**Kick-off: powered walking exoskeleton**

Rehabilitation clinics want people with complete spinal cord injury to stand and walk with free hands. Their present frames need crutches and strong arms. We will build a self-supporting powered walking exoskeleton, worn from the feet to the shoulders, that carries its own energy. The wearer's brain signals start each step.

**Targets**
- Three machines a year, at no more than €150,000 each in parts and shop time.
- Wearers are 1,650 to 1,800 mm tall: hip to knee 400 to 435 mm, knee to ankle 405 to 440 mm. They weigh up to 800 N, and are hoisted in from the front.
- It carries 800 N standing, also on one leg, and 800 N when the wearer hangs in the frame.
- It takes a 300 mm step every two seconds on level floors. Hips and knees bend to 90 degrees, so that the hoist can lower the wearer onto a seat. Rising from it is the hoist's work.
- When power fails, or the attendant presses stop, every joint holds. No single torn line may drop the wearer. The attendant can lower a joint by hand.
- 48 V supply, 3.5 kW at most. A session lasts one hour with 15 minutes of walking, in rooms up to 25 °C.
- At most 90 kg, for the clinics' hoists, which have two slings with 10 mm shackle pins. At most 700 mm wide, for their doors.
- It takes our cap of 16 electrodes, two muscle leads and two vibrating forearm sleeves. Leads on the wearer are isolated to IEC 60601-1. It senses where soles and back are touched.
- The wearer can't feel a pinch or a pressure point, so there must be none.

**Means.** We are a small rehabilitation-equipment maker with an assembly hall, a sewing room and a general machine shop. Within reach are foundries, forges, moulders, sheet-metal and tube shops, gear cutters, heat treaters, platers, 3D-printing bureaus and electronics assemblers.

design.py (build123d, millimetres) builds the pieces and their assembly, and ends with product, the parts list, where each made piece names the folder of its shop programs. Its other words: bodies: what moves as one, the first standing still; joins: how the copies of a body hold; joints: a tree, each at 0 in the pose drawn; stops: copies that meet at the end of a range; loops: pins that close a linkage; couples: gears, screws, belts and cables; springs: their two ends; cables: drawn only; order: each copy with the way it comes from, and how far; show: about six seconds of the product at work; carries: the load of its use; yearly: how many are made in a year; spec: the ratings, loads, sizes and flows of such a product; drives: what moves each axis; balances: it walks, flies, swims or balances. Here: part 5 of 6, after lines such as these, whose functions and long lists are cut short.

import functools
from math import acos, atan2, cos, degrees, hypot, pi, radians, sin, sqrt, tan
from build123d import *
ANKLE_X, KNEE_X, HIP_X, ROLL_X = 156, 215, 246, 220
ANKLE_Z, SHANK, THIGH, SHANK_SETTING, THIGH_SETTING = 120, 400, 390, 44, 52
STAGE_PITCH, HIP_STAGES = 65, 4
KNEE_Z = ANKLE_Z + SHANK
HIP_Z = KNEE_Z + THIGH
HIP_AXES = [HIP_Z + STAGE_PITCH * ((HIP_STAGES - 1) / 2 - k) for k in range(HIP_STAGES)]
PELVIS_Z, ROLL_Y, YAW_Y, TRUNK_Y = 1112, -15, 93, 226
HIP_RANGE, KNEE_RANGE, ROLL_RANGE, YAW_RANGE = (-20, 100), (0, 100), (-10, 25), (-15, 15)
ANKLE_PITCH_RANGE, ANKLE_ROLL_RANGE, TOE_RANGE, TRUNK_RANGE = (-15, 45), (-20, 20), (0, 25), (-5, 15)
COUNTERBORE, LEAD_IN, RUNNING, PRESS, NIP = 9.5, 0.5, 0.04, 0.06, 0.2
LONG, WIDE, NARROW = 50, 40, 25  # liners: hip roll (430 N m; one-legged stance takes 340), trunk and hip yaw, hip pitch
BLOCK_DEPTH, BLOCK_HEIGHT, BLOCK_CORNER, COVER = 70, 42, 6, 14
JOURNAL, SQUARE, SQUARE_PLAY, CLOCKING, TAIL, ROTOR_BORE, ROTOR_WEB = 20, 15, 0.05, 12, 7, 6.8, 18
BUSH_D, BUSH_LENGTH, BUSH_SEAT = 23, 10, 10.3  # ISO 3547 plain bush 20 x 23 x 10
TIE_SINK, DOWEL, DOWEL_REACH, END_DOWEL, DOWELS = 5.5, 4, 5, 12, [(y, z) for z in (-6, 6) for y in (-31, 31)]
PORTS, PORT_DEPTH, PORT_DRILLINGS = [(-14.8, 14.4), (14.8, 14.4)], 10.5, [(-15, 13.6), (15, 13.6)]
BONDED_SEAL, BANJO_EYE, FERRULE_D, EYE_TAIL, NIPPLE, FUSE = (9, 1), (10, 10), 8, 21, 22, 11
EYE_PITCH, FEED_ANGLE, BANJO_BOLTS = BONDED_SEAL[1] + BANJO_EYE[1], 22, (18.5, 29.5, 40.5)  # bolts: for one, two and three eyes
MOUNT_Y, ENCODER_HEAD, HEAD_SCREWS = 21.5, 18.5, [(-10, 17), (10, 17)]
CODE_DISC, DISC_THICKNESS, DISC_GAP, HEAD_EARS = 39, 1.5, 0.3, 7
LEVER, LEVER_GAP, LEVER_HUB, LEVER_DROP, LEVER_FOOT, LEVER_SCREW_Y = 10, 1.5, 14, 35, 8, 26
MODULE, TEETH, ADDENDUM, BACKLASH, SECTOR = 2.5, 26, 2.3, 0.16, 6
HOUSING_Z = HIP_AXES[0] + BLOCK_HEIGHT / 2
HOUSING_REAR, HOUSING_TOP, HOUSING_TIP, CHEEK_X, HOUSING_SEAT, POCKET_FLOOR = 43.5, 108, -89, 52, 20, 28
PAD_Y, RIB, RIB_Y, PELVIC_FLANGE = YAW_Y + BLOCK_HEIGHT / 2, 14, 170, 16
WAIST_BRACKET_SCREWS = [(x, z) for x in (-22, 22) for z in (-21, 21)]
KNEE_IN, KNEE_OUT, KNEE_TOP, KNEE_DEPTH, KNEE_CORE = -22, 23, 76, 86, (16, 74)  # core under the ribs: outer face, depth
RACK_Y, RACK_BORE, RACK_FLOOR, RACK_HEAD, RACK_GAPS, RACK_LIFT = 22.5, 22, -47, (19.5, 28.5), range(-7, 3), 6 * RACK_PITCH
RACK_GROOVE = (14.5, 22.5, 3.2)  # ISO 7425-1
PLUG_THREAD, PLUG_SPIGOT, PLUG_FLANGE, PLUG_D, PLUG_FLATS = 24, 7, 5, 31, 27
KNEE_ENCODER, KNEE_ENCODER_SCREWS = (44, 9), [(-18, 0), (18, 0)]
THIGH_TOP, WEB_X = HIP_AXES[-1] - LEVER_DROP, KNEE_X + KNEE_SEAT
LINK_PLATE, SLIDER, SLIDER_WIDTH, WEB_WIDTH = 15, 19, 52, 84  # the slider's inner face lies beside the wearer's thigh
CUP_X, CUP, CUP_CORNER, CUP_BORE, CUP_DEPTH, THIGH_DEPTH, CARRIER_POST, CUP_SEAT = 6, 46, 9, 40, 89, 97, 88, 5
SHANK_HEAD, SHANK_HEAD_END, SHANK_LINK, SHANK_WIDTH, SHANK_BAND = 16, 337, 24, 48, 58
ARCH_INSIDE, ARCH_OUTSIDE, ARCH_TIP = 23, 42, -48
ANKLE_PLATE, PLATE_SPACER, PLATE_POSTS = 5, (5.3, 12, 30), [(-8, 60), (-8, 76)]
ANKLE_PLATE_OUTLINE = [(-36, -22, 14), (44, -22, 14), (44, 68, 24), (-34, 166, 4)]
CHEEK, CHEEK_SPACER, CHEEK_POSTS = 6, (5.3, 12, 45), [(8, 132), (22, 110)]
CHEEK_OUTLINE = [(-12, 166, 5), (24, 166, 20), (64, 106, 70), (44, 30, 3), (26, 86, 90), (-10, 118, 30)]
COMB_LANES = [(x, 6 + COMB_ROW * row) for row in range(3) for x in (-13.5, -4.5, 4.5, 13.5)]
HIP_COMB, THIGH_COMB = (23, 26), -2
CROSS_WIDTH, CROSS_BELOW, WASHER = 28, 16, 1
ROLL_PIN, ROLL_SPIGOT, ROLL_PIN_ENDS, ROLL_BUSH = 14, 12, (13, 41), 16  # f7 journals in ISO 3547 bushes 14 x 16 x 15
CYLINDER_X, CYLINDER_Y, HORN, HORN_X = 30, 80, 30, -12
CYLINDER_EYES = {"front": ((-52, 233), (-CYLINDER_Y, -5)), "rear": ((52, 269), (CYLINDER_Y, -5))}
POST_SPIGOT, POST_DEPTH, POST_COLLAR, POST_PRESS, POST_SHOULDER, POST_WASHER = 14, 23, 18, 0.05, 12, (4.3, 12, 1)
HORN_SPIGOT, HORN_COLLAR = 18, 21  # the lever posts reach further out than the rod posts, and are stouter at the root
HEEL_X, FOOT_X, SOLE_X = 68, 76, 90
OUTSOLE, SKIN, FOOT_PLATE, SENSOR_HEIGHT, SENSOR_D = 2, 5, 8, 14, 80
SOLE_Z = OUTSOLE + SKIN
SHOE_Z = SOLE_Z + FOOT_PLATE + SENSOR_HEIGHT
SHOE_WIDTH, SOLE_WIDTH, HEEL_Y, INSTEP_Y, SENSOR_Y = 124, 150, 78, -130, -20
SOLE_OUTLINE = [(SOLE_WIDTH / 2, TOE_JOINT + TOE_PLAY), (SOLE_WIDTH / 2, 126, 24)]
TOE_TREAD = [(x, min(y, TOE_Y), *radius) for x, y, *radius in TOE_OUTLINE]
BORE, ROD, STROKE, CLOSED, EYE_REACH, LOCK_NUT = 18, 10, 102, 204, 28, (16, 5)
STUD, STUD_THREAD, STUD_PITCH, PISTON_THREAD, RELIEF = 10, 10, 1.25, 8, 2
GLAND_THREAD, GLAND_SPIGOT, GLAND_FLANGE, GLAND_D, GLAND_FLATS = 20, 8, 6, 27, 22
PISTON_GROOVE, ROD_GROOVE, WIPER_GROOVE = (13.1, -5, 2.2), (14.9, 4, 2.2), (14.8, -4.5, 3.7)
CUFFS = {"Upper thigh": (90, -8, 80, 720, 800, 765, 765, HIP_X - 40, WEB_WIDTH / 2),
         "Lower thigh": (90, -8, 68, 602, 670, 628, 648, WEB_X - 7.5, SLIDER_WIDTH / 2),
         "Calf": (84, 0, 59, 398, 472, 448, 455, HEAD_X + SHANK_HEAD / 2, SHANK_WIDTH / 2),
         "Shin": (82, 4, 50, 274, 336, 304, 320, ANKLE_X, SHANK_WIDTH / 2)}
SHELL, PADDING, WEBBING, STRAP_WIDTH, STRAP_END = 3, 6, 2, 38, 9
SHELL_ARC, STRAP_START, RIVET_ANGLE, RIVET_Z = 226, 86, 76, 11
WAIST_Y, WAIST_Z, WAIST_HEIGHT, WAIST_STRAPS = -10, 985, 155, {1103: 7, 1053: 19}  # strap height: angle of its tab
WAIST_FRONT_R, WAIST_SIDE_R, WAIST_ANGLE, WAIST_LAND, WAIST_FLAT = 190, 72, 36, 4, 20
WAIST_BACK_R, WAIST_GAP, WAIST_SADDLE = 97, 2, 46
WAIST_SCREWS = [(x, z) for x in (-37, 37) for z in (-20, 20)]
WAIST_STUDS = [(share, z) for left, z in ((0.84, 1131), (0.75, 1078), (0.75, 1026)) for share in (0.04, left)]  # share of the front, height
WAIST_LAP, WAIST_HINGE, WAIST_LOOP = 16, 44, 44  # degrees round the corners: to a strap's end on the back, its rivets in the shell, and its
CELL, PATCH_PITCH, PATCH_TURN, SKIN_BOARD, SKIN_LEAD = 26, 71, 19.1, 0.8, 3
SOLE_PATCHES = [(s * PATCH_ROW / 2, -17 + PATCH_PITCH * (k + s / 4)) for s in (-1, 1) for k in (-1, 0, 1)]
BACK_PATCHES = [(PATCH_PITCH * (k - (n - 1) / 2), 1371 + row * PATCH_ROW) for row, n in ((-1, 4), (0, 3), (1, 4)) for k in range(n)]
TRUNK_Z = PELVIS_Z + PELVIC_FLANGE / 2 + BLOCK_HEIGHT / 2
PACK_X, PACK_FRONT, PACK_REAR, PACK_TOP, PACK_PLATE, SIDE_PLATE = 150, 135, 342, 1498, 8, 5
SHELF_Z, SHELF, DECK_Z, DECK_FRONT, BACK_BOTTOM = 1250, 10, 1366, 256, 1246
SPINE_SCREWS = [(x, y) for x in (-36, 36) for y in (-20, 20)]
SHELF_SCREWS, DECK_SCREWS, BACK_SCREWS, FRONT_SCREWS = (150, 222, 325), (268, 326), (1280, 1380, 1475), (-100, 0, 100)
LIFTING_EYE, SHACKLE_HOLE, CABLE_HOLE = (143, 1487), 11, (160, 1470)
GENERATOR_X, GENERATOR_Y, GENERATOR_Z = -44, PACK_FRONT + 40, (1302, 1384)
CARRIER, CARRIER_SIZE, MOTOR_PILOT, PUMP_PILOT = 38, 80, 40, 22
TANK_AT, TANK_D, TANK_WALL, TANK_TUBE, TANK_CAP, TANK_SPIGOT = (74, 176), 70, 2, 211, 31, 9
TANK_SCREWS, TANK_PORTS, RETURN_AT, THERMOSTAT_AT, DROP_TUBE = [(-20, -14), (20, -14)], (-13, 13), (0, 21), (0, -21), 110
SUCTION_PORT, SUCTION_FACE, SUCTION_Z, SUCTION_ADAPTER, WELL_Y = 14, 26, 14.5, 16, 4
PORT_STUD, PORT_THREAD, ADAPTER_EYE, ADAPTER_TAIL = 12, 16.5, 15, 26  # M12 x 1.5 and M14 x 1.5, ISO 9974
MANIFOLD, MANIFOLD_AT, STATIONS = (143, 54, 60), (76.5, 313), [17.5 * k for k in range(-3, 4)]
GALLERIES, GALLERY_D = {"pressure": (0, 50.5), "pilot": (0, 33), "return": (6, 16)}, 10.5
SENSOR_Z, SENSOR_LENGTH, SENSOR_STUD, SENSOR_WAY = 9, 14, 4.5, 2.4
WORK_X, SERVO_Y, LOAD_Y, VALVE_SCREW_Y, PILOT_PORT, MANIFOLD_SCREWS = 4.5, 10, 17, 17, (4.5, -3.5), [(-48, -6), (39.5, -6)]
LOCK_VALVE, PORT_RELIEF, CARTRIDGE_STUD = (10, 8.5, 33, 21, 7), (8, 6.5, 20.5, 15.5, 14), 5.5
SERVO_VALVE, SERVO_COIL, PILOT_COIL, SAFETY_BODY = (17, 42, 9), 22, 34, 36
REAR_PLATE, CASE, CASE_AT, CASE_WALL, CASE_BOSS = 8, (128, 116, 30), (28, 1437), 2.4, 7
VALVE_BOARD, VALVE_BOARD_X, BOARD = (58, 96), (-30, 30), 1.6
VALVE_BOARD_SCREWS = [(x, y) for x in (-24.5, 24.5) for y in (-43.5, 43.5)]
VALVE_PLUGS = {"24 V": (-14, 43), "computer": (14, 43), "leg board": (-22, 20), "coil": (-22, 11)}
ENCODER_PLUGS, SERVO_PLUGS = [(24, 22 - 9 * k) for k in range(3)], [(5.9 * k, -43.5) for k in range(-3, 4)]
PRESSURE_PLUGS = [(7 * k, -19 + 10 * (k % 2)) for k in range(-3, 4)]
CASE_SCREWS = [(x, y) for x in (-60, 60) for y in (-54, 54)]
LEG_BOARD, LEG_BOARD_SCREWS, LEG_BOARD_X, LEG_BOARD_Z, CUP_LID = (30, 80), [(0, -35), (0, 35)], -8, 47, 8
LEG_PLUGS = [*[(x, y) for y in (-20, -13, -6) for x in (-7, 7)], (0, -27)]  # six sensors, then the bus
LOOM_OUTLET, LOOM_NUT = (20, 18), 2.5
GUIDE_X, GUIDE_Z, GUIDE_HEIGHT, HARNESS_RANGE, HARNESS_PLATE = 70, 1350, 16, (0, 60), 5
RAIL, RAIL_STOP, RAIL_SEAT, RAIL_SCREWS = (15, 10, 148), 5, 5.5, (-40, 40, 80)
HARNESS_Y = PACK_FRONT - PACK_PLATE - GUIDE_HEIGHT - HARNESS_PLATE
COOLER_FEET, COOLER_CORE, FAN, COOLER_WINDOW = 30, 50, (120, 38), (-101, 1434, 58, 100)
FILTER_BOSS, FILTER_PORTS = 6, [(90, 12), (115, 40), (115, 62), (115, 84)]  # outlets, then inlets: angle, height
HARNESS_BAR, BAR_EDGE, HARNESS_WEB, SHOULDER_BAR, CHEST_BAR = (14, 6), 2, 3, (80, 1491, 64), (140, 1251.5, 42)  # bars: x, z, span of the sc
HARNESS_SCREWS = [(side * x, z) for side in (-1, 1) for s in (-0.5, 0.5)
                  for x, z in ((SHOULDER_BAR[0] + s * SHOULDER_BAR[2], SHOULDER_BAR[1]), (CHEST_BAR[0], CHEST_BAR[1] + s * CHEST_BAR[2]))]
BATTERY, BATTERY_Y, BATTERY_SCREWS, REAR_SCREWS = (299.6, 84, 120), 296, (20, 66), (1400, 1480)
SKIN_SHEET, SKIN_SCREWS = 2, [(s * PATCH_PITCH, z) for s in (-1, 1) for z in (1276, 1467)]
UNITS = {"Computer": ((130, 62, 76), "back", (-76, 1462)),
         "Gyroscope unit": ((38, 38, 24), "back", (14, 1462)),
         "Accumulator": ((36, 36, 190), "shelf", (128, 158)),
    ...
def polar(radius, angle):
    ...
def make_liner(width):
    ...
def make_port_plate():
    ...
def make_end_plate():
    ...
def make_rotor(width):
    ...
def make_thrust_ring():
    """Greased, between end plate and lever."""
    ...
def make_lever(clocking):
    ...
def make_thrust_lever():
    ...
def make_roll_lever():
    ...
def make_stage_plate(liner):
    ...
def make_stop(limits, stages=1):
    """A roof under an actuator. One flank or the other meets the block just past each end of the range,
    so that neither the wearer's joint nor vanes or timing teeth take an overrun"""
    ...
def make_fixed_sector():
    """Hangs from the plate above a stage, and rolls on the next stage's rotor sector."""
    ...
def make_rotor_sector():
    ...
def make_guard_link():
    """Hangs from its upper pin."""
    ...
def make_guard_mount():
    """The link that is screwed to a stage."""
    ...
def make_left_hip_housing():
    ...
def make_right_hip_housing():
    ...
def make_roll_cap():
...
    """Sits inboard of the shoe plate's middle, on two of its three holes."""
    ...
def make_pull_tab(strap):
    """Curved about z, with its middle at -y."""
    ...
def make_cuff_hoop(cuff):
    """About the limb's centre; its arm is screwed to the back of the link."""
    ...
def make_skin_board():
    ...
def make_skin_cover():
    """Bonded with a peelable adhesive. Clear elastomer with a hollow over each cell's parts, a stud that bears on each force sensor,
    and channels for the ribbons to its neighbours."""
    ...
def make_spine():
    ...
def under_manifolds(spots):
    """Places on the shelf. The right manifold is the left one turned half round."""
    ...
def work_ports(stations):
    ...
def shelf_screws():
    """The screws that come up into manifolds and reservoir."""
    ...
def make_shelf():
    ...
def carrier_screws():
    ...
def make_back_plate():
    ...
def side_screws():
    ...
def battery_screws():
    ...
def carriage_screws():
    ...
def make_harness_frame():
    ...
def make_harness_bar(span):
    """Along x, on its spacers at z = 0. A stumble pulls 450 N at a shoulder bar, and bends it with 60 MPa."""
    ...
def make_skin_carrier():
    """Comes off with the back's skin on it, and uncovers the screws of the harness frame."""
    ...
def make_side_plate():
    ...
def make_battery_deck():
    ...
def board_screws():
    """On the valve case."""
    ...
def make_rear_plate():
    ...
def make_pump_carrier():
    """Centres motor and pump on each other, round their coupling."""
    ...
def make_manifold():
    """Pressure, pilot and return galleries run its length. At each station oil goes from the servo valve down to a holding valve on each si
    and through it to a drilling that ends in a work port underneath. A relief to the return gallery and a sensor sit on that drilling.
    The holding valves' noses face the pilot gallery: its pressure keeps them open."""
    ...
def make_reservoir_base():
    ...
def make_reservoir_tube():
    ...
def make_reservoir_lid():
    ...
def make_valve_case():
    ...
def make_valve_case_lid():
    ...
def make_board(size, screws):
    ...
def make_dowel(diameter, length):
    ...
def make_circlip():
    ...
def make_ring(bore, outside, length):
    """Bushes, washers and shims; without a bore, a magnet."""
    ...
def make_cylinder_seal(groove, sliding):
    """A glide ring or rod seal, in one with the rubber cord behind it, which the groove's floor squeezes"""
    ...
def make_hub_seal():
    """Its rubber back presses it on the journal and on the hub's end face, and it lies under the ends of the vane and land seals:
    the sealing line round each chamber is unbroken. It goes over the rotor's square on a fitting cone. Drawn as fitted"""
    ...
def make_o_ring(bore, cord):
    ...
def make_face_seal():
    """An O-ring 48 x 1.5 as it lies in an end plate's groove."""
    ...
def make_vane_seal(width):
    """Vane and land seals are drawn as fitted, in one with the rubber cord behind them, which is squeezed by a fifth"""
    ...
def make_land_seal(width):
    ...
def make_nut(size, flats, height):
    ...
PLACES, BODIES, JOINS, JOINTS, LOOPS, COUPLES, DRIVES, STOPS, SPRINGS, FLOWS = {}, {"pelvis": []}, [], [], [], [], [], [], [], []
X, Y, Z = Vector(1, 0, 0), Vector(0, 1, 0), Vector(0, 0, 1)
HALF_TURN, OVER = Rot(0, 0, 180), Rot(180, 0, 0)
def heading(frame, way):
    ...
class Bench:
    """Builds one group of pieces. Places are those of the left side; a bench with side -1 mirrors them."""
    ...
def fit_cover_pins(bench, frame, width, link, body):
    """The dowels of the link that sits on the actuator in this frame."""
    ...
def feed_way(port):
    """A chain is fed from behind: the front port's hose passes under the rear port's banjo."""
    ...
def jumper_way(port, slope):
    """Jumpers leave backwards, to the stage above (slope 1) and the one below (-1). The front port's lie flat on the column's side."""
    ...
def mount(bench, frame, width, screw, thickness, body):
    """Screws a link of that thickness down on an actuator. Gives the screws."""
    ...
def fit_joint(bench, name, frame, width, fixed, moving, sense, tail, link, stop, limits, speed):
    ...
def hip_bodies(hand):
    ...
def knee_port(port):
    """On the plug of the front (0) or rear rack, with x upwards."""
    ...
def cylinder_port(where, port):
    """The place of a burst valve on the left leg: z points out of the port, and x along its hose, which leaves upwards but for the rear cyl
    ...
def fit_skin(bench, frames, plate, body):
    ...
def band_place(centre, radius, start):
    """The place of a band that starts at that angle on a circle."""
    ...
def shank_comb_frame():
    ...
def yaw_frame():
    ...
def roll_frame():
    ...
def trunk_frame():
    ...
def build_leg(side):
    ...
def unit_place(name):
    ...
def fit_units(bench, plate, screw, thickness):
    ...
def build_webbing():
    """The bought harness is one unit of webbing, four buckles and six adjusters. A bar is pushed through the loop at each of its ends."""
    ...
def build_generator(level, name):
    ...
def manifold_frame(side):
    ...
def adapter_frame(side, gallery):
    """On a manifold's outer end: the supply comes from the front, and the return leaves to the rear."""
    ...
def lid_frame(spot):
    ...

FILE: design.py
def build_manifold(side):
    """The right one's first station drives no joint: its pilot valve feeds the pilot galleries through the plugged cavities."""
    unit, frame = Bench(), manifold_frame(side)
    length, depth, height = MANIFOLD
    driven, spare = (STATIONS, []) if side > 0 else (STATIONS[1:], STATIONS[:1])
    unit.put("Manifold", frame, "trunk")
    unit.screws("Port plug", frame, [(-length / 2, y, z) for y, z in GALLERIES.values()], -X, "trunk")
    unit.screws("Port plug", frame, [(length / 2, *GALLERIES["pilot"])], X, "trunk")
    unit.screws("Hose nipple", frame, [(x, y, 0) for x, y in (*work_ports(driven), PILOT_PORT)], -Z, "trunk")
    rows = [("Pressure sensor", driven, SENSOR_Z), ("Small plug", spare, SENSOR_Z), ("Port relief", STATIONS, PORT_RELIEF[2]),
            ("Holding valve", driven, LOCK_VALVE[2]), ("Cavity plug", spare, LOCK_VALVE[2])]
    for piece, stations, z in rows:
        for s in (-1, 1) if stations else ():
            unit.screws(piece, frame, [(x - WORK_X, s * depth / 2, z) for x in stations], Y * s, "trunk", travel=30)
    unit.put("Servo valve", [frame * Pos(x, 0, height) for x in driven], "trunk", Z)
    if spare:
        unit.screws("Small plug", frame, [(x, y, 0) for x, y in work_ports(spare)], -Z, "trunk")
        unit.put("Pilot valve", frame * Pos(spare[0], 0, height), "trunk", Z)
    unit.screws("Cap screw M3x16", frame, [(x, s * VALVE_SCREW_Y, height + SERVO_VALVE[2]) for x in STATIONS for s in (-1, 1)], Z, "trunk")
    return unit


def case_frame():
    return Plane((CASE_AT[0], PACK_REAR + REAR_PLATE, CASE_AT[1]), -X, Y).location


def fit_harness(pack):
    here, pad, face = Location(), Bench(), HARNESS_Y - SKIN_SHEET
    for x in (-GUIDE_X, GUIDE_X):
        guide = Pos(x, PACK_FRONT - PACK_PLATE, GUIDE_Z)
        halves = [pack.put("Guide rail", guide, "trunk", -Y), pack.put("Guide carriage", guide, "harness")]
        pack.together()
        pack.screws("Cap screw M3x12", guide, [(0, -RAIL_SEAT, z) for z in RAIL_SCREWS], -Y, "trunk")
    pack.put("Harness frame", here, "harness", -Y)
    pack.screws("Button screw M3x6", here, [(x, HARNESS_Y + 2.5, z) for x, z in carriage_screws()], -Y, "harness")
    fit_skin(pad, [Plane((x, face, z), X, -Y).location for x, z in BACK_PATCHES], pad.put("Skin carrier", here, "harness"), "harness")
    pack.fit(pad, -Y)
    pack.screws("Button screw M4x8", here, [(x, face, z) for x, z in SKIN_SCREWS], -Y, "harness")
    pack.screws("Bar spacer", here, [(x, HARNESS_Y, z) for x, z in HARNESS_SCREWS], -Y, "harness")
    pack.fit(build_webbing(), -Y)
    pack.screws("Button screw M5x16", here, [(x, HARNESS_Y - HARNESS_WEB - HARNESS_BAR[1], z) for x, z in HARNESS_SCREWS], -Y, "harness")
    JOINTS.append({"name": "harness slide", "type": "slide", "on": "trunk", "moves": "harness", "at": list(guide.position - Y * 7), "axis": [0, 0, 1],
                   "range": list(HARNESS_RANGE), "holds_by": "load"})
    STOPS.extend({"joint": "harness slide", "at": end, "between": halves} for end in HARNESS_RANGE)


def build_backpack():
    pack, back, deck, rear, here, front = Bench(), Bench(), Bench(), Bench(), Location(), PACK_FRONT - PACK_PLATE
    pack.put("Shelf", Pos(0, 0, SHELF_Z), "trunk")
    fit_units(pack, "shelf", "Cap screw M4x16", SHELF)
    for side in (1, -1):
        pack.fit(build_manifold(side), Z, 220)
    tank, floor = Bench(), Pos(*TANK_AT, SHELF_Z + SHELF)
    base = tank.put("Reservoir base", floor, "trunk")
    tube = tank.put("Reservoir tube", floor * Pos(0, 0, TANK_CAP), "trunk", Z, join=(base, "weld"))
    tank.put("Reservoir lid", floor * Pos(0, 0, TANK_CAP + TANK_TUBE + 6) * OVER, "trunk", Z, join=(tube, "weld"))
    tank.put("Bladder", floor * Pos(0, 0, TANK_CAP + TANK_TUBE - TANK_SPIGOT), "trunk", in_place="threaded")  # rolled up, through the breather's port
    tank.put("Oil thermostat", lid_frame(THERMOSTAT_AT), "trunk", Z, DROP_TUBE + 10)
    tank.put("Return fitting", lid_frame(RETURN_AT), "trunk", Z, DROP_TUBE + 10)
    tank.put("Breather", lid_frame((0, 0)), "trunk", Z, 20)
    tank.screws("Suction adapter", floor, [(x, SUCTION_FACE, SUCTION_Z) for x in TANK_PORTS], Y, "trunk")
    pack.fit(tank, Z, 220)
    pack.screws("Cap screw M5x20", here, [(x, y, SHELF_Z) for x, y in shelf_screws()], -Z, "trunk")
    spine = pack.put("Spine", Pos(0, TRUNK_Y, TRUNK_Z + LEVER_DROP), "trunk", -Z)
    pack.screws("Sunk screw M6x20", here, [(x, TRUNK_Y + y, SHELF_Z + SHELF) for x, y in SPINE_SCREWS], Z, "trunk")
    back.put("Back plate", here, "trunk")
    for level, name in zip(GENERATOR_Z, ("lower pump", "upper pump")):
        back.fit(build_generator(level, name), Y, 100)
    back.screws("Sunk screw M5x16", here, [(x, front, z) for x, z in carrier_screws()], -Y, "trunk")
    fit_units(back, "back", "Sunk screw M4x16", PACK_PLATE)
    pack.fit(back, -Y, 120)
    pack.screws("Sunk screw M4x16", here, [(x, front, SHELF_Z + SHELF / 2) for x in FRONT_SCREWS], -Y, "trunk")
    deck.put("Battery deck", Pos(0, 0, DECK_Z), "trunk")
    rear.put("Rear plate", here, "trunk")
    rear.put("Valve case", case_frame(), "trunk", Y)
    rear.put("Valve board", [case_frame() * Pos(x, 0, CASE_BOSS) for x in VALVE_BOARD_X], "trunk", Y)
    rear.screws("Cap screw M3x16", case_frame(), [(x, y, CASE_BOSS + BOARD) for x, y in board_screws()], Z, "trunk", travel=50)
    rear.put("Valve case lid", case_frame() * Pos(0, 0, CASE[2]), "trunk", Y)
    rear.screws("Tapping screw", case_frame(), [(x, y, CASE[2] + 2) for x, y in CASE_SCREWS], Z, "trunk")
    deck.fit(rear, Y)
    deck.screws("Button screw M4x16", here, [(x, PACK_REAR + REAR_PLATE, DECK_Z + PACK_PLATE / 2) for x in FRONT_SCREWS], Y, "trunk")
    fit_units(deck, "rear", "Button screw M4x16", REAR_PLATE)
    for side, hand in ((1, "left"), (-1, "right")):
        cheek, place = Bench(), Pos(side * (PACK_X + SIDE_PLATE / 2) - SIDE_PLATE / 2, 0, 0)
        cheek.put("Side plate", place, "trunk")
        cheek.put("Edge strip", place, "trunk", X * side, 20)
        cheek.screws("Grommet", here, [(side * PACK_X, *CABLE_HOLE)], X * side, "trunk")
        fit_units(cheek, hand, "Button screw M4x12", SIDE_PLATE)
        pack.fit(cheek, X * side)
        if side > 0:
            pack.fit(deck, -X, 320)
        pack.screws("Cap screw M4x14", here, [(side * (PACK_X + SIDE_PLATE), y, z) for y, z in side_screws()], X * side, "trunk")
        pack.put("Hose adapter", [adapter_frame(side, gallery) for gallery in ("pressure", "return")], "trunk", X * side, 20)
    pack.put("Battery", Pos(0, BATTERY_Y, DECK_Z + PACK_PLATE), "trunk", Z, 140)
    for side in (1, -1):
        pack.screws("Cap screw M5x12", here, [(side * (PACK_X + SIDE_PLATE), y, z) for y, z in battery_screws()], X * side, "trunk")
    fit_harness(pack)
    fit_joint(pack, "trunk lean", trunk_frame(), WIDE, "pelvis", "trunk", 1, "encoder", spine, "Trunk stop", TRUNK_RANGE, 30)
    pack.screws("Trunk burst valve", trunk_frame(), [(WIDE / 2 + COVER, *spot) for spot in PORTS], X, "pelvis")
    return pack


def build_waist():
    unit, (width, depth), middle = Bench(), waist_size(), WAIST_Z + WAIST_HEIGHT / 2
    front, rear = (Pos(-s * width, WAIST_Y - s * WAIST_GAP, 0) * Rot(0, 0, -90 * s) for s in (1, -1))
    unit.put("Waist bracket", Pos(0, 0, PELVIS_Z), "pelvis")
    back = unit.put("Waist back", rear * Pos(0, 0, middle), "pelvis", -Y)
    unit.screws("Button screw M5x12", Location(), [(x, WAIST_Y + depth, PELVIS_Z + z) for x, z in WAIST_SCREWS], -Y, "pelvis")
    door = Bench()
    shell = door.put("Waist shell", front * Pos(0, 0, middle), "pelvis")
    for share, z in WAIST_STUDS:
        door.screws("Shell rivet", front * band_frame(waist_front(), 3, share), [(0, -SHELL, z)], -Y, "pelvis")
    rivets = [(0, 0.1 - SHELL - WEBBING, z + dz) for z in WAIST_STRAPS for dz in (-RIVET_Z, RIVET_Z)]
    for z, angle in WAIST_STRAPS.items():
        centre = Pos(0, WAIST_Y - depth + WAIST_FRONT_R, z)
        strap = door.put("Waist strap", rear * band_frame(waist_rear(), 3, 1 - WAIST_LAP / 90) * Pos(0, -SHELL, z), "pelvis", in_place="wound")
        door.put("Waist hook tape", band_place(centre, WAIST_FRONT_R + SHELL + WEBBING, 273), "pelvis", in_place="wound", join=(strap, "sew"))
        door.put("Waist tab", centre * Rot(0, 0, angle), "pelvis", -Y, 30, join=(strap, "sew"))
    door.screws("Rivet", front * band_frame(waist_front(), 1, WAIST_HINGE / (90 - WAIST_ANGLE)), rivets, -Y, "pelvis")
    door.put("Waist pad", front * Pos(0, PADDING, middle), "pelvis", Y, 120, join=(shell, "glue"))
    unit.fit(door, Z, 180)
    unit.put("Waist loop", [rear * band_frame(waist_rear(), 1, WAIST_LAP / 90) * Pos(0, -SHELL, z) * Rot(0, 180, 0) for z in WAIST_STRAPS], "pelvis", in_place="threaded")
    for step, share in ((1, WAIST_LAP / 180), (3, 1 - WAIST_LAP / 180)):
        unit.screws("Rivet", rear * band_frame(waist_rear(), step, share), rivets, -Y, "pelvis")
    unit.put("Waist back pad", rear * Pos(0, PADDING, middle), "pelvis", Z, 180, join=(back, "glue"))
    return unit


def build_robot():
    robot = Bench()
    plate = robot.put("Pelvic plate", Pos(0, 0, PELVIS_Z), "pelvis")
    fit_cover_pins(robot, trunk_frame(), WIDE, plate, "pelvis")
    robot.fit(build_waist(), -Y)
    robot.screws("Cap screw M5x25", Location(), [(x, RIB_Y + RIB, PELVIS_Z + z) for x, z in WAIST_BRACKET_SCREWS], Y, "pelvis")
    for side in (1, -1):
        hip = Bench(side)
        fit_cover_pins(hip, yaw_frame(), WIDE, plate, "pelvis")
        hip.fit(build_leg(side), -Y, 400)
        mount(hip, yaw_frame(), WIDE, "Cap screw M5x25", RIB, "pelvis")
        robot.steps += hip.steps
    robot.fit(build_backpack(), Z, 100)
    mount(robot, trunk_frame(), WIDE, "Cap screw M5x25", PELVIC_FLANGE, "pelvis")
    return robot


ORDER = build_robot().steps


def copies(piece, shape):
    return [place * shape for place in PLACES[piece]]


def outwards_from(body):
    """The joints of the tree, each ahead of those that it carries."""
    return [each for joint in JOINTS[::-1] if joint["on"] == body for each in (joint, *outwards_from(joint["moves"]))]


# ======== Hoses and cables
# The 48 V leads are single cores; every other electric line is one sheath round all the cores of its plug
# Outside diameters. Work hoses are DN3 (at top speed the knee's lose 11 bar), jumpers DN2, supply and return DN5, suction DN8.
# Every pressure hose outside the pack wears a woven burst sleeve

HOSE, JUMPER, SUPPLY_HOSE, SUCTION_HOSE = 6, 5, 10, 12
JUMPER_BOWS = [(0, 23, 0), (0, 38, -7)]  # front and rear port's, from midway between the ferrules: slack for the fully flexed hip
CABLES, CABLE, LEAD, SENSOR_LEAD, POWER_LEAD, RIBBON = [], 4, 2.5, 1.5, 6, 0.7


def lay(bench, diameter, *points, finish="black rubber"):
    """A line through (body, point) or (body, point, direction); without a direction it runs from the point before to the one after."""
    spots, through = [Vector(p[1]) for p in points], []
    for k, (body, _, *way) in enumerate(points):
        legs = [(b - a).normalized() for a, b in zip(spots[max(k - 1, 0):k + 1], spots[max(k, 1):k + 2])]
        through.append([body, bench.point(spots[k]), bench.point((Vector(way[0]) if way else sum(legs, Vector())).normalized())])
    CABLES.append({"d": diameter, "finish": finish, "through": through})


def on(body, *points):
    """Points of one body, each (x, y, z) or (x, y, z, direction)."""
    return [(body, p[:3], *p[3:]) for p in points]


def from_plug(side, plug, height=13):
    """Points from a plug on that side's valve board out through a notch of its case, the upper one for the plugs at the top edge and the lower one for the rest, at a height above the board."""
    (u, v), middle, top = plug, CASE_AT[0] + side * VALVE_BOARD_X[1], PACK_REAR + REAR_PLATE + CASE_BOSS + BOARD
    way, lane = 1 if v > 40 else -1, middle - 0.6 * u
    return [(middle - u, top + 5, CASE_AT[1] + v, (0, 1, way)), *[(lane, top + height, CASE_AT[1] + v - 22, -Z)] * (abs(v) < 40),
            *[(lane, top + height, CASE_AT[1] + way * (CASE[1] / 2 + beyond), Z * way) for beyond in (-3, 8)]]


def link_skin(body, normal, patches):
    """Two-core ribbons from patch to patch: one for the supply, one for RS-485."""
    for start, end in zip(map(Vector, patches), map(Vector, patches[1:])):
        beside = (end - start).normalized().cross(normal) * RIBBON
        for s in (-1, 1):
            lay(Bench(), RIBBON, (body, start + beside * s), (body, end + beside * s))


def lay_leg(side):
    leg = Bench(side)
    hand = leg.hand
    yoke, hip, thigh, slider, head, shank, cross, foot = (f"{hand} {body}" for body in (
        "hip yoke", "hip housing", "thigh", "thigh slider", "shank head", "shank", "ankle cross", "foot"))
    hips = hip_bodies(hand)
    cup = Vector(HIP_X + CUP_X, 0, THIGH_TOP - THIGH_DEPTH)

    def lane(k, *points):
        """Points of the bundle, shifted to lane k of the combs."""
        return [(body, Vector(point) + Vector(COMB_LANES[k]), *way) for body, point, *way in points]

    def comb(body, x, y, z):
        return [(body, (x, y, z + dz), -Z) for dz in (9, -9)]

    def outlet(station, port):
        x, y = under_manifolds(work_ports([STATIONS[station]]))[2 + port]
        return on("trunk", *[(x, y, SHELF_Z + SHELF - NIPPLE - drop, -Z) for drop in (0, 8)])

    def ferrule(frame, width, port, way, level=0, fuse=FUSE):
        """Where a hose leaves a banjo eye that points that way."""
        return (frame * Pos(width / 2 + COVER + (level + 1) * EYE_PITCH - BANJO_EYE[1] / 2, *PORTS[port])).position + way * (EYE_TAIL + fuse)

    def into_plug(k):
        """The end of a lead in the loom connector's elbow. Its pigtail goes on from the socket to the leg board."""
        (u, v), (y, z) = polar(3.8, 60 * k) if k < 6 else (0, 0), LEG_PLUGS[k]
        socket = cup + Vector(LEG_BOARD_X + BOARD + 3, side * y, LEG_BOARD_Z + z)
        lay(leg, LEAD, (thigh, cup + Vector(u, v, LOOM_NUT), Z), (thigh, socket, (-1, 0, 1)))
        return thigh, cup + Vector(u, LOOM_OUTLET[0], v - CUP_LID - LOOM_OUTLET[1]), -Y

    def sensor(frame, width):
        return (frame * Pos(-width / 2 - COVER - ENCODER_HEAD, 0, 18)).position, heading(frame, -X)

    def backwards(points):
        return [(body, point, *[-Vector(w) for w in way]) for body, point, *way in reversed(points)]

    def to_board(k):
        points = [(side * x, *rest) for x, *rest in from_plug(side, [VALVE_PLUGS["leg board"], *ENCODER_PLUGS][k], 18 - 2 * k)]
        return backwards(on("trunk", *points, (points[-1][0], PACK_REAR + 48, SHELF_Z, -Z)))

    # The combs grip the lines, and each joint has its own slack: 100 mm behind the hip, and behind the knee enough for both length settings together.
    back = [("trunk", (130, 310, 1165)), ("pelvis", (195, 275, 1115)), ("pelvis", (250, 205, 1132)), ("pelvis", (280, 130, 1148)), (yoke, (HIP_X + 38, 64, 1122))]
    hip_comb = comb(hip, HIP_X + HIP_COMB[0], HOUSING_REAR, HOUSING_Z + HIP_COMB[1])
    hip_loop = [(hips[1], (HIP_X + 20, 98, HIP_Z + 56), (0, 3, -1)), (hips[2], (HIP_X + 14, 152, HIP_Z - 8), -Z), (hips[3], (HIP_X + 6, 98, HIP_Z - 70), (0, -3, -1)),
                *comb(thigh, HIP_X + THIGH_COMB, WEB_WIDTH / 2, THIGH_TOP - LINK_PLATE / 2)]

    def past_knee(k, shift):
        """Down behind the knee, and through lane k of the shank's comb."""
        grip = (shank_comb_frame() * Pos(COMB_LANES[k])).position
        return [(slider, Vector(grip.X + 6, 180 + shift, KNEE_Z + 50), -Z), (head, Vector(grip.X, 72 + shift, KNEE_Z - 52 - shift / 2), (0, -2, -1)),
                *[(shank, grip + Vector(6, 20, 26), (0, -3, -1))] * (grip.Y < 0), *[(shank, grip + Z * dz, -Z) for dz in (9, -9)]]

    for port, s in ((0, -1), (1, 1)):
        end = ferrule(yaw_frame(), WIDE, port, Y)
        lay(leg, HOSE, *outlet(1, port), *on("pelvis", (84 - 6 * s, 290 + 8 * s, 1100), (end.X - 30, 200, 1066 + 4 * s)), ("pelvis", end, -Y))
        end = ferrule(roll_frame(), LONG, port, X * -s)
        lay(leg, HOSE, *outlet(2, port), *on("pelvis", (110 - 8 * s, 270, 1190), (ROLL_X - 50 * s, 125, 1172)),
            (yoke, end + Vector(-20 * s, 16, 18), (0, -1, -1)), (yoke, end, X * s))
        way = feed_way(port)
        end = ferrule(Pos(HIP_X, 0, HIP_AXES[0]), NARROW, port, way, 2 - port)
        lay(leg, HOSE, *outlet(3, port), *lane(3 + 4 * port, *back[:-1]), (hip, (end.X + 8, 92 - 6 * s, HOUSING_Z + 24), -Z), (hip, end + way * (20 - 14 * s), -way), (hip, end, -way))
        way = heading(knee_port(port), feed_way(port))
        end = knee_port(port).position + Z * (EYE_PITCH - BANJO_EYE[1] / 2) + way * (EYE_TAIL + FUSE)
        lay(leg, HOSE, *outlet(4, port), *lane(2 + 4 * port, *back, *hip_comb, *hip_loop), (thigh, (HIP_X - 4, 86 + 4 * s, 712)),
            (slider, (end.X + 6, 118 + 4 * s, end.Z + 38), -Z), (slider, end + way * (24 - 10 * s), -way), (slider, end, -way))
        for k in range(HIP_STAGES - 1):
            down, up = jumper_way(port, -1), jumper_way(port, 1)
            start, end = (ferrule(Pos(HIP_X, 0, z), NARROW, port, way, 1 - port, 0) for z, way in zip(HIP_AXES[k:], (down, up)))
            lay(leg, JUMPER, (hips[k], start, down), (hips[k + 1], (start + end) / 2 + Vector(JUMPER_BOWS[port]), -Z), (hips[k + 1], end, -up))
        for station, where in enumerate(CYLINDER_EYES):
            place = cylinder_port(where, port)
            end, way = (place * Pos(EYE_TAIL + FUSE, 0, EYE_PITCH - BANJO_EYE[1] / 2)).position, heading(place, -X)
            turn = [(shank, end + Vector(8, -48, 0), -Z), (shank, end + Vector(4, -22, -26), Y)] * (way.Z > 0)
            lay(leg, HOSE, *outlet(5 + station, port), *lane(station + 4 * port, *back, *hip_comb, *hip_loop, (thigh, (HIP_X - 22, 95, 690))),
                *past_knee(1 - station + 4 * port, 8 * station), *turn, (f"{hand} {where} cylinder barrel", end, way))
        if side > 0:
            end = (trunk_frame() * Pos(WIDE / 2 + COVER + NIPPLE + FUSE, *PORTS[port])).position
            lay(leg, HOSE, *outlet(0, port), *on("pelvis", (50, 300 + 8 * s, 1156), (end.X + 32 + 6 * s, 262, end.Z + 6, -Y)), ("pelvis", end, -X))

    for k in range(HIP_STAGES - 1):  # the stages' read heads are wired in a row
        start, end = (Vector(HIP_X - NARROW / 2 - COVER - HEAD_EARS / 2, 14, z) for z in (HIP_AXES[k] + 14.5, HIP_AXES[k + 1] + 17.5))
        lay(leg, LEAD, (hips[k], start, Y), (hips[k], start + Y * 14, Y), (hips[k + 1], (start + end) / 2 + Y * 48, -Z),
            (hips[k + 1], end + Y * 28, -Y), (hips[k + 1], end, -Y))
    behind_cup = on(thigh, (HIP_X - 10, 63, 690, -Z))
    lay(leg, CABLE, *backwards(to_board(0)), *lane(8, *back, *hip_comb, *hip_loop), *behind_cup, into_plug(6), finish="grey rubber")
    start, way = sensor(yaw_frame(), WIDE)
    lay(leg, LEAD, ("pelvis", start, way), ("pelvis", (170, 190, 1200)), *to_board(1))
    start, way = sensor(roll_frame(), LONG)
    lay(leg, LEAD, (yoke, start + Vector(0, 6, 2.5), Z), *on(yoke, (ROLL_X, start.Y + 6, 1146, Z), (ROLL_X - 24, -48, 1164, Y), (ROLL_X - 30, 50, 1176)),
        ("pelvis", (150, 190, 1204)), *to_board(2))
    if side > 0:
        lay(leg, LEAD, ("pelvis", *sensor(trunk_frame(), WIDE)), ("pelvis", (-62, 275, 1160)), *to_board(3))
    lay(leg, LEAD, (hip, *sensor(Pos(HIP_X, 0, HIP_AXES[0]), NARROW)), *on(hip, (HIP_X - 56, 20, HOUSING_Z - 12), (HIP_X - 42, 62, HOUSING_Z - 32)),
        *lane(9, *hip_loop), *behind_cup, into_plug(1))
    hub = Vector(KNEE_X + KNEE_OUT + KNEE_ENCODER[1] / 2, 0, KNEE_Z + KNEE_ENCODER[0] / 2)
    lay(leg, LEAD, (slider, hub, Z), (slider, hub + Vector(0, 30, 26), Y), (slider, hub + Vector(-4, 88, 70), Z), (thigh, cup + Vector(0, 50, -26), -Y), into_plug(2))
    ankle, (skin_x, skin_y) = Vector(ANKLE_X, 0, ANKLE_Z), SOLE_PATCHES[-1]
    gap = SHOE_Z - SENSOR_HEIGHT / 2 - 2
    sensors = [[(cross, ankle + Vector(CROSS_WIDTH / 2 + 10, 0, 20.5), Z)],
               [(shank, ankle + Vector(0, ARCH_OUTSIDE + 4, 11.5), Z), (shank, ankle + Vector(22, 46, 50))],
               on(foot, (FOOT_X + SENSOR_D / 2, SENSOR_Y, gap, X), (ANKLE_X + 4, -14, gap + 6), (ANKLE_X + 34, 18, 90), (ANKLE_X + 34, 19, 120, Z)),
               on(foot, *[(SOLE_X + side * skin_x, skin_y, z, Z) for z in (SOLE_Z, gap - 8)], (SOLE_X + 48, 56, gap + 1, X), (ANKLE_X + 12, 46, gap + 12), (ANKLE_X + 34, 26, 90), (ANKLE_X + 34, 23, 120, Z))]
    for k, points in enumerate(sensors):
        lay(leg, LEAD, *points, *on(shank, (ANKLE_X + 24 + 3 * k, 4, 186, Z), (ANKLE_X + 24 + 3 * k, -32, 246), (ANKLE_X + 32, 3 * k - 16, 310, Z)),
            *backwards(past_knee(2 + k % 2 + 4 * (k // 2), -6 - 3 * (k % 2))), (thigh, cup + Vector(-12, 70, -34 + 2 * k)), into_plug((k + 3) % 6))
    link_skin(foot, Z, [(side * SOLE_X + x, y, SOLE_Z - SKIN_BOARD - RIBBON) for x, y in sorted(SOLE_PATCHES, key=lambda patch: patch[1])])

def lay_backpack():
    pack, outer = Bench(), PACK_X + SIDE_PLATE
    run = lambda diameter, *points, **words: lay(pack, diameter, *on("trunk", *points), **words)
    pump_x, pump_y, tank_y, floor = GENERATOR_X + CARRIER + 26, GENERATOR_Y + 27, TANK_AT[1] + SUCTION_FACE + SUCTION_ADAPTER, SHELF_Z + SHELF
    (lower, upper), cooler_y, blue = GENERATOR_Z, PACK_REAR + REAR_PLATE + COOLER_FEET + COOLER_CORE / 2, {"finish": "#1f7fd6 plastic"}
    (block_x, block_y), block, cooler = UNITS["Relief valve"][2], *([UNITS[name][2][0] + s * UNITS[name][0][0] / 2 for s in (-1, 1)] for name in ("Relief valve", "Oil cooler"))

    def adapter(frame, sense):
        return *(frame * Pos(ADAPTER_TAIL, 0, ADAPTER_EYE)).position, heading(frame, X * sense)

    def filter_port(k, sense):
        angle, z = FILTER_PORTS[k]
        mouth = unit_place("Oil filter") * Pos(*polar(UNITS["Oil filter"][0][0] / 2 + FILTER_BOSS, angle), z)
        return *mouth.position, (*polar(sense, angle), 0)

    # Oil: reservoir, pumps, filter, accumulator, relief valve, both manifolds; back through the cooler.
    run(SUCTION_HOSE, (TANK_AT[0] + TANK_PORTS[1], tank_y, floor + SUCTION_Z, Y), (53, 254, 1281, -X), (pump_x, tank_y, lower - 10, -Y), (pump_x, pump_y, lower - 10, -Y), **blue)
    run(SUCTION_HOSE, (TANK_AT[0] + TANK_PORTS[0], tank_y, floor + SUCTION_Z, Y), (48, 246, 1330), (pump_x, pump_y, upper - 10, -Y), **blue)
    run(SUPPLY_HOSE, (pump_x, pump_y, lower + 10, Y), (pump_x, 230, lower + 10, Y), (62, 264, 1320, X), filter_port(2, -1), **blue)
    run(SUPPLY_HOSE, (pump_x, pump_y, upper + 10, Y), (74, 249, 1358, (3, 0.4, -2)), filter_port(3, -1), **blue)
    run(SUPPLY_HOSE, (128, 208, 1356, Z), (128, 176, 1390, -Y), **blue)
    run(SUPPLY_HOSE, filter_port(0, 1), adapter(adapter_frame(1, "pressure"), -1), **blue)
    run(SUPPLY_HOSE, filter_port(1, 1), (56, 264, 1301, -X), (block[1], block_y, 1286, -X), **blue)
    run(SUPPLY_HOSE, (block[0], block_y + 6, 1286, -X), adapter(adapter_frame(-1, "pressure"), -1), **blue)
    run(SUPPLY_HOSE, (block[0], block_y + 6, 1272, -X), (-150, 248, 1272, -X), (-192, 300, 1284, Y), (-198, cooler_y - 35, 1296, Y), (cooler[0], cooler_y, 1296, X), **blue)
    run(SUPPLY_HOSE, adapter(adapter_frame(1, "return"), 1), (110, cooler_y, 1276, -X), (cooler[1], cooler_y, 1276, -X), **blue)
    run(SUPPLY_HOSE, adapter(adapter_frame(-1, "return"), 1), (-163, 366, 1244, -Z), (-142, 388, 1212, (1, 1, 0)), (-118, cooler_y + 4, 1244, Z), (-118, cooler_y + 4, 1265, Z), **blue)
    run(SUPPLY_HOSE, (cooler[1], cooler_y, 1330, X), (0, 362, 1330, -Y), (0, 284, 1330, -Y), (-8, 236, 1385, Z), (-8, 230, 1465, Z), adapter(lid_frame(RETURN_AT), -1), **blue)
    ends = [(x, y, floor - NIPPLE) for x, y in under_manifolds([PILOT_PORT])]
    run(HOSE, (*ends[0], -Z), *[(x, MANIFOLD_AT[1], floor - NIPPLE - 24, X) for x in (-56, 56)], (*ends[1], Z))
    # 48 V and the stop circuit
    for step, finish in ((0, "#c0281e plastic"), (7, "black rubber")):
        run(POWER_LEAD, (128, 314 + step, 1494, Z), (outer - 6, 314 + step, 1516, X), (outer + 16, 300 + step, 1470, -Z), (outer + 16, 226, 1346 - step, -Y), finish=finish)
        run(POWER_LEAD, (outer + 14, 226, 1330 - step, Y), (outer - 4, 262, 1340 - step), (100, 271, 1360 - step, -X), (-100, 271, 1360 - step, -X),
            (4 - outer, 262, 1342 - step), (-outer - 14, 226, 1345 - step, -Y), finish=finish)
    for k, z in enumerate(GENERATOR_Z):  # each motor has three phase leads, and one lead for its Hall sensors
        level, flank, way = 1302 + 22 * k, GENERATOR_Y + 37, (0, -1, 2 * k)
        for step in (-7, 0, 7):
            run(POWER_LEAD, (-outer - 14, 226, level + step, Y), (5 - outer, 245, level + step, X), (-118 - 1.5 * step, flank, z + step, way))
        run(LEAD, (-outer - 8, 226, level + 7, Y), (5 - outer, 240, level + 7, X), (-137, flank, z, way))
    run(CABLE, (145, PACK_REAR + 23, 1437, X), (outer + 22, 330, 1390), (outer + 22, 226, 1318, -Y))
    # 24 V, data and valve leads; none crosses over the battery
    run(CABLE, (outer + 25, 160, 1352, Z), (outer + 27, 160, 1436, Z), *[(x, CABLE_HOLE[0] - 2, CABLE_HOLE[1], -X) for x in (outer + 4, outer - 9)], (112, 150, 1504), (72, 134, 1512, -X), (-40, 160, 1516), (-56, 166, 1493, -Z))
    run(LEAD, (outer + 12, 166, 1433, Z), *[(x, CABLE_HOLE[0] + 2.5, CABLE_HOLE[1], -X) for x in (outer + 4, outer - 9)], (110, 205, 1470), (72, 218, 1476, -X), (-11, 186, 1476, -X))
    run(LEAD, *[(x, CABLE_HOLE[0] - 2, CABLE_HOLE[1], -X) for x in (-141, -outer - 4)], (-outer - 16, 160, 1452, -Z), (-outer - 14, 166, 1415, -Z))
    run(LEAD, *[(x, CABLE_HOLE[0] + 2, CABLE_HOLE[1], -X) for x in (-141, -outer - 2)], (-outer - 12, 184, 1456, Y))
    run(LEAD, (14, 159, 1462, Y), (-11, 176, 1462, -X))
    (x, z), gap = BACK_PATCHES[-2], PACK_FRONT - PACK_PLATE - GUIDE_HEIGHT / 2
    lay(pack, LEAD, *on("harness", (x, HARNESS_Y - SKIN_SHEET, z, Y), (x, gap, z - 16, -Z), (x, gap, z - 60, -Z)),  # a loop for the harness's travel
        *on("trunk", (x - 14, gap, z - 74, -X), (x - 28, gap, z - 60, Z), (x - 28, gap, z - 32, Z), (x - 26, PACK_FRONT, z - 16, Y), (-11, 184, 1446, -X)))
    link_skin("harness", Y, [(x, HARNESS_Y - SKIN_SHEET - SKIN_BOARD - RIBBON, z) for x, z in [BACK_PATCHES[k] for k in (9, 10, 6, 3, 2, 5, 1, 0, 4, 7, 8)]])
    fan_y = cooler_y + (COOLER_CORE + FAN[1]) / 2
    run(CABLE, (outer + 24, 226, 1282, Y), (outer + 34, 330, 1294, Y), (110, fan_y - 10, 1330, -X), (cooler[1] - 2.5, fan_y, 1350, -X))
    probe = lid_frame(THERMOSTAT_AT).position + Z * NIPPLE
    run(LEAD, (*(probe + X * 2), Z), (*(probe + Vector(22, 0, 16)), X), (132, 160, 1496, -Z), *[(x, CABLE_HOLE[0] + 1, CABLE_HOLE[1] + 3.5, X) for x in (outer - 9, outer + 4)],
        (outer + 32, 170, 1436, -Z), (outer + 25, 172, 1352, -Z))
    run(LEAD, (*(probe - X * 2), Z), (*(probe + Vector(-24, 0, 16)), -X), (-24, 150, 1493, -Z))
    for side in (1, -1):
        x, y, z, _ = (start := from_plug(side, VALVE_PLUGS["24 V"], 10))[-1]
        run(CABLE, *start, (x + 20, y - 4, z + 19 - 3 * side, X), (outer + 8, PACK_REAR + 16, 1500), (outer + 28, 322 + 3 * side, 1380), (outer + 20, 226, 1296 + 6 * side, -Y))
        x, y, z, _ = (start := from_plug(side, VALVE_PLUGS["computer"], 10))[-1]
        beside = -outer - 10 - 3 * side
        run(CABLE, *start, (x - 20, y, z + 22 + 3 * side, -X), (-140, y, z + 15 + 3 * side, -X), (beside, y - 24, 1490), (beside, 300, 1418, -Y), (beside, 256, 1476, Z), (-140, 236, 1516, X), (-120 + 5 * side, 196, 1493, -Z))
        for k, station in enumerate(STATIONS):
            valve, middle, top = side * MANIFOLD_AT[0] + station, MANIFOLD_AT[1], floor + MANIFOLD[2] + SERVO_VALVE[2] + SERVO_COIL
            x, y, *_ = (start := from_plug(side, PRESSURE_PLUGS[-1 - k], 11))[-1]
            if side < 0 and station == STATIONS[-1]:  # the supply's pressure
                run(SENSOR_LEAD, *start, (8, 340, 1346, -Y), (8, 280, 1343, -Y), (-20, block_y + 8, 1316), (block[1], block_y + 8, floor + SAFETY_BODY - 3, -X))
                continue
            sensor, reach, beside = valve - side * WORK_X, MANIFOLD[1] / 2 + SENSOR_LENGTH, valve + side * WORK_X
            run(SENSOR_LEAD, *start, ((x + sensor) / 2, y, 1320 - side * k), (sensor, middle + reach + 9, floor + SENSOR_Z + 9, -Z), (sensor, middle + reach, floor + SENSOR_Z, -Y))
            run(SENSOR_LEAD, *start, ((x + beside) / 2, y - 12, top + 5), *[(beside, middle + s * 20, top + 5, -Y) for s in (1, -1)], (beside, middle - 33, top - 10, -Z),
                (beside, middle - 34, 1304, -Z), (sensor, middle - reach - 7, floor + SENSOR_Z + 7, -Z), (sensor, middle - reach, floor + SENSOR_Z, Y))
            x, y, *_ = (start := from_plug(side, SERVO_PLUGS[-1 - k], 8))[-1]
            run(LEAD, *start, ((x + valve) / 2, y - 4, 1350 - side * k), (valve, PACK_REAR, 1342, -Y), (valve, middle + 13, 1342, -Y))
    pilot = -MANIFOLD_AT[0] - STATIONS[0]
    run(LEAD, *from_plug(1, VALVE_PLUGS["coil"], 15), (30, 372, 1346, -X), (pilot, PACK_REAR, 1350, -Y), (pilot, MANIFOLD_AT[1] + 13, 1350, -Y))
    run(LEAD, *from_plug(-1, VALVE_PLUGS["coil"], 15), (-8, 340, 1344, -Y), (-9, 290, 1342, -Y), (-60, 270, 1330, -X), (block_x - 11, block_y + 13.5, 1320, -Y))


lay_leg(1)
lay_leg(-1)
lay_backpack()


ALLOY, PLATE_ALLOY, STEEL = "aluminium 7075-T6", "aluminium 6061-T6", "alloy steel 42CrMo4"
OLIVE, BLACK, BRIGHT, BRONZED, WEB, TAB = "#655a3e paint", "#1e1e20 paint", "aluminium", "#8f8566 paint", "#1b1b1d plastic", "#e4e2dc plastic"
TAPE = "hook-and-loop tape 38 mm, both halves, cut to length"
GRAPHITE, BUCKLES, CASE_STEEL = "#2c2b2c paint", "#38383c plastic", "case-hardening steel 16MnCr5"
HARNESS = "four-point webbing chest harness with side-release buckles and ladder adjusters"
STANDARDS = {"Cap": "ISO4762", "Sunk": "ISO10642", "Button": "ISO7380"}


def made(name, material, finish, **words):
    return {"folder": name.lower().replace(" ", "_"), "material": material, "finish": finish, **words}


def bought(what, finish, material, grams, **words):
    return {"bought": what, "finish": finish, "material": material, "grams": grams, **words}


def male(diameter, pitch, length):
    return thread(True, diameter, pitch, (0, 0, 0), (0, 0, -length))


def thread(outside, diameter, pitch, start, end):
    return {"male": outside, "d": diameter, "pitch": pitch, "from": list(start), "to": list(end)}


def stud_thread(tip, length):
    return thread(True, STUD_THREAD, STUD_PITCH, (0, 0, tip), (0, 0, tip + length))


def tapped(diameter, spots, start, end):
    return [thread(False, diameter, {4: 0.7, 6: 1, PISTON_THREAD: 1, STUD_THREAD: STUD_PITCH, GLAND_THREAD: 1, PLUG_THREAD: 1}[diameter], (x, y, start), (x, y, end)) for x, y in spots]


def unit_threads(name):
    return tapped(4, [(s * round(UNITS[name][0][0] / 3), 0) for s in (-1, 1)], 0, 9)


def pose(seconds, left=(), right=(), trunk=0):
    """A move of the show. For each leg: hip pitch, knee, ankle pitch, hip roll, ankle roll and hip yaw, as whole angles."""
    move = {"trunk lean": trunk, "harness slide": round(190 * radians(max(trunk, 0)))}  # the wearer's spine bends 190 ahead of the trunk's axis
    for hand, angles in (("left", left), ("right", right)):
        hip, knee, ankle, hip_roll, ankle_roll, yaw = (*angles, 0, 0, 0, 0, 0, 0)[:6]
        move |= {f"{hand} hip pitch 1 of {HIP_STAGES}": hip / HIP_STAGES, f"{hand} knee": knee,
                 f"{hand} ankle pitch": ankle, f"{hand} hip roll": hip_roll, f"{hand} ankle roll": ankle_roll, f"{hand} hip yaw": yaw}
        rise = max(round(hip * abs(hip) / 165 + 2.3 * hip_roll), 0)  # by so much the frame outgrows the leg, and the cuffs ride up with it
        move |= {f"{hand} {cuff.lower()} cuff": rise for cuff in CUFFS}
    return {"move": move, "seconds": seconds}


GAIT = [pose(1.2, left=(36, 62, 12, 4, 10), trunk=8), pose(0.8, left=(24, 8, -12, 3, -8, 6), trunk=4), pose(0.8),
        pose(1.2, right=(-12, 66, 30, 4, 10, 6), trunk=10), pose(0.8, right=(38, 10, 20, 5, -10, 8), trunk=-4), pose(1.2)]


if __name__ == "__main__":
    assembly = Compound(children=[
        *copies("Wide liner", make_liner(WIDE)),  # Wide liner
        *copies("Long liner", make_liner(LONG)),  # Long liner
        *copies("Narrow liner", make_liner(NARROW)),  # Narrow liner
        *copies("Port plate", make_port_plate()),  # Port plate
        *copies("End plate", make_end_plate()),  # End plate
        *copies("Wide rotor", make_rotor(WIDE)),  # Wide rotor
        *copies("Long rotor", make_rotor(LONG)),  # Long rotor
        *copies("Narrow rotor", make_rotor(NARROW)),  # Narrow rotor
        *copies("Lever", make_lever(CLOCKING)),  # Lever
        *copies("Yaw lever", make_lever(0)),  # Yaw lever
        *copies("Yaw thrust lever", make_thrust_lever()),  # Yaw thrust lever
        *copies("Roll lever", make_roll_lever()),  # Roll lever
        *copies("Thrust ring", make_thrust_ring()),  # Thrust ring
        *copies("Hip stage plate", make_stage_plate(NARROW)),  # Hip stage plate
        *copies("Fixed sector", make_fixed_sector()),  # Fixed sector
        *copies("Rotor sector", make_rotor_sector()),  # Rotor sector
        *copies("Guard link", make_guard_link()),  # Guard link
        *copies("Guard mount", make_guard_mount()),  # Guard mount
        *copies("Left hip housing", make_left_hip_housing()),  # Left hip housing
        *copies("Right hip housing", make_right_hip_housing()),  # Right hip housing
        *copies("Hip stop", make_stop(HIP_RANGE, HIP_STAGES)),  # Hip stop
        *copies("Roll stop", make_stop(ROLL_RANGE)),  # Roll stop
        *copies("Yaw stop", make_stop(YAW_RANGE)),  # Yaw stop
        *copies("Trunk stop", make_stop(TRUNK_RANGE)),  # Trunk stop
        *copies("Clamp plate", make_clamp_plate()),  # Clamp plate
        *copies("Skin carrier", make_skin_carrier()),  # Skin carrier
        *copies("Harness frame", make_harness_frame()),  # Harness frame
        *copies("Shoulder bar", make_harness_bar(SHOULDER_BAR[2])),  # Shoulder bar
        *copies("Chest bar", make_harness_bar(CHEST_BAR[2])),  # Chest bar
        *copies("Roll cap", make_roll_cap()),  # Roll cap
        *copies("Roll boss", make_roll_boss()),  # Roll boss
        *copies("Hip yoke", make_hip_yoke()),  # Hip yoke
        *copies("Pelvic plate", make_pelvic_plate()),  # Pelvic plate
        *copies("Waist bracket", make_waist_bracket()),  # Waist bracket
        *copies("Left thigh link", make_left_thigh_link()),  # Left thigh link
        *copies("Right thigh link", make_right_thigh_link()),  # Right thigh link
        *copies("Thigh cup", make_thigh_cup()),  # Thigh cup
        *copies("Knee block", make_knee_block()),  # Knee block
        *copies("Knee rack", make_knee_rack()),  # Knee rack
        *copies("Knee pinion", make_knee_pinion()),  # Knee pinion
        *copies("Knee shaft", make_knee_shaft()),  # Knee shaft
        *copies("Knee bush", make_knee_bush()),  # Knee bush
        *copies("Knee plug", make_knee_plug()),  # Knee plug
        *copies("Knee lever", make_knee_lever()),  # Knee lever
        *copies("Left shank link", make_left_shank_link()),  # Left shank link
        *copies("Right shank link", make_right_shank_link()),  # Right shank link
        *copies("Ankle plate", make_side_guard(ANKLE_PLATE_OUTLINE, ANKLE_PLATE, PLATE_POSTS)),  # Ankle plate
        *copies("Ankle cheek", make_side_guard(CHEEK_OUTLINE, CHEEK, CHEEK_POSTS)),  # Ankle cheek
        *copies("Thigh slider", make_thigh_slider()),  # Thigh slider
        *copies("Shank head", make_shank_head()),  # Shank head
        *copies("Board carrier", make_board_carrier()),  # Board carrier
        *copies("Hose comb", make_hose_comb()),  # Hose comb
        *copies("Shank comb", make_hose_comb(2)),  # Shank comb
        *copies("Ankle cross", make_ankle_cross()),  # Ankle cross
        *copies("Ankle axle", make_ankle_axle()),  # Ankle axle
        *copies("Roll pin", make_roll_pin()),  # Roll pin
        *copies("Foot bracket", make_foot_bracket()),  # Foot bracket
        *copies("Ankle pad", make_ankle_pad()),  # Ankle pad
        *copies("Rod post", make_rod_post(SHANK_LINK / 2, POST_SPIGOT, POST_COLLAR)),  # Rod post
        *copies("Lever post", make_rod_post(HORN_X, HORN_SPIGOT, HORN_COLLAR)),  # Lever post
        *copies("Cylinder barrel", make_cylinder_barrel()),  # Cylinder barrel
        *copies("Cylinder gland", make_cylinder_gland()),  # Cylinder gland
        *copies("Piston rod", make_piston_rod()),  # Piston rod
        *copies("Piston", make_piston()),  # Piston
        *copies("Rod end", make_rod_end()),  # Rod end
        *copies("Shoe plate", make_shoe_plate()),  # Shoe plate
        *copies("Sole plate", make_sole_plate()),  # Sole plate
        *copies("Toe plate", make_toe_plate()),  # Toe plate
        *copies("Toe tread", make_tread(TOE_TREAD, SKIN)),  # Toe tread
        *copies("Sole tread", make_sole_tread()),  # Sole tread
        *copies("Outsole", make_tread(SOLE_OUTLINE, OUTSOLE)),  # Outsole
        *copies("Toe outsole", make_tread(TOE_TREAD, OUTSOLE)),  # Toe outsole
        *copies("Spine", make_spine()),  # Spine
        *copies("Shelf", make_shelf()),  # Shelf
        *copies("Back plate", make_back_plate()),  # Back plate
        *copies("Side plate", make_side_plate()),  # Side plate
        *copies("Battery deck", make_battery_deck()),  # Battery deck
        *copies("Rear plate", make_rear_plate()),  # Rear plate
        *copies("Pump carrier", make_pump_carrier()),  # Pump carrier
        *copies("Manifold", make_manifold()),  # Manifold
        *copies("Reservoir base", make_reservoir_base()),  # Reservoir base
        *copies("Reservoir tube", make_reservoir_tube()),  # Reservoir tube
        *copies("Reservoir lid", make_reservoir_lid()),  # Reservoir lid
        *copies("Valve case", make_valve_case()),  # Valve case
        *copies("Valve case lid", make_valve_case_lid()),  # Valve case lid
        *copies("Valve board", make_board(VALVE_BOARD, VALVE_BOARD_SCREWS)),  # Valve board
        *copies("Leg board", make_board(LEG_BOARD, LEG_BOARD_SCREWS)),  # Leg board
        *copies("Skin board", make_skin_board()),  # Skin board
        *copies("Skin cover", make_skin_cover()),  # Skin cover
        *copies("Waist shell", make_band(*waist_shell())),  # Waist shell
        *copies("Waist back", make_band(*waist_back())),  # Waist back
        *copies("Waist pad", make_band(*waist_pad(waist_front))),  # Waist pad
        *copies("Waist back pad", make_band(*waist_pad(waist_rear))),  # Waist back pad
        *copies("Waist strap", make_band(*waist_strap())),  # Waist strap
        *copies("Waist tab", make_pull_tab("Waist")),  # Waist tab
        *copies("Instep strap", make_band(*instep_strap())),  # Instep strap
        *copies("Heel cup", make_band(*heel_cup())),  # Heel cup
        *copies("Toe spring", make_toe_spring()),  # Toe spring
        *copies("Upper thigh hoop", make_cuff_hoop("Upper thigh")),  # Upper thigh hoop
        *copies("Upper thigh shell", make_band(*cuff_shell("Upper thigh"))),  # Upper thigh shell
        *copies("Upper thigh pad", make_band(*cuff_pad("Upper thigh"))),  # Upper thigh pad
        *copies("Upper thigh strap", make_band(*cuff_strap("Upper thigh"))),  # Upper thigh strap
        *copies("Upper thigh tab", make_pull_tab("Upper thigh")),  # Upper thigh tab
        *copies("Lower thigh hoop", make_cuff_hoop("Lower thigh")),  # Lower thigh hoop
        *copies("Lower thigh shell", make_band(*cuff_shell("Lower thigh"))),  # Lower thigh shell
        *copies("Lower thigh pad", make_band(*cuff_pad("Lower thigh"))),  # Lower thigh pad
        *copies("Lower thigh strap", make_band(*cuff_strap("Lower thigh"))),  # Lower thigh strap
        *copies("Lower thigh tab", make_pull_tab("Lower thigh")),  # Lower thigh tab
        *copies("Calf hoop", make_cuff_hoop("Calf")),  # Calf hoop
        *copies("Calf shell", make_band(*cuff_shell("Calf"))),  # Calf shell
        *copies("Calf pad", make_band(*cuff_pad("Calf"))),  # Calf pad
        *copies("Calf strap", make_band(*cuff_strap("Calf"))),  # Calf strap
        *copies("Calf tab", make_pull_tab("Calf")),  # Calf tab
        *copies("Shin hoop", make_cuff_hoop("Shin")),  # Shin hoop
        *copies("Shin shell", make_band(*cuff_shell("Shin"))),  # Shin shell
        *copies("Shin pad", make_band(*cuff_pad("Shin"))),  # Shin pad
        *copies("Shin strap", make_band(*cuff_strap("Shin"))),  # Shin strap
        *copies("Shin tab", make_pull_tab("Shin")),  # Shin tab
        *copies("Bush", make_ring(JOURNAL, BUSH_D, BUSH_LENGTH)),  # Bush
        *copies("Roll bush", make_ring(ROLL_PIN, ROLL_BUSH, 15)),  # Roll bush
        *copies("Thrust washer", make_ring(JOURNAL + 0.2, 2 * LEVER_HUB, WASHER - RUNNING)),  # Thrust washer
        *copies("Post washer", make_ring(*POST_WASHER)),  # Post washer
        *copies("Bar spacer", make_ring(5.3, 10, HARNESS_WEB)),  # Bar spacer
        *copies("Circlip", make_circlip()),  # Circlip
        *copies("Cheek spacer", make_ring(*CHEEK_SPACER)),  # Cheek spacer
        *copies("Plate spacer", make_ring(*PLATE_SPACER)),  # Plate spacer
        *copies("Guard spacer", make_ring(4.3, 8, SECTOR)),  # Guard spacer
        *copies("Rod nut", make_nut(STUD_THREAD, *LOCK_NUT)),  # Rod nut
        *copies("Hub seal", make_hub_seal()),  # Hub seal
        *copies("Piston seal", make_cylinder_seal(PISTON_GROOVE, BORE)),  # Piston seal
        *copies("Rack seal", make_cylinder_seal(RACK_GROOVE, RACK_BORE)),  # Rack seal
        *copies("Rod seal", make_cylinder_seal(ROD_GROOVE, ROD - 1.5 * RUNNING)),  # Rod seal
        *copies("Rod wiper", make_ring(ROD - 1.5 * RUNNING, WIPER_GROOVE[0], WIPER_GROOVE[2])),  # Rod wiper
        *copies("Gland seal", make_o_ring(21, 1.5)),  # Gland seal
        *copies("Plug seal", make_o_ring(25, 1.5)),  # Plug seal
        *copies("Face seal", make_face_seal()),  # Face seal
        *copies("Long vane seal", make_vane_seal(LONG)),  # Long vane seal
        *copies("Long land seal", make_land_seal(LONG)),  # Long land seal
        *copies("Wide vane seal", make_vane_seal(WIDE)),  # Wide vane seal
        *copies("Wide land seal", make_land_seal(WIDE)),  # Wide land seal
        *copies("Narrow vane seal", make_vane_seal(NARROW)),  # Narrow vane seal
        *copies("Narrow land seal", make_land_seal(NARROW)),  # Narrow land seal
        *copies("Long dowel", make_dowel(DOWEL, WIDE + 2 * DOWEL_REACH)),  # Long dowel
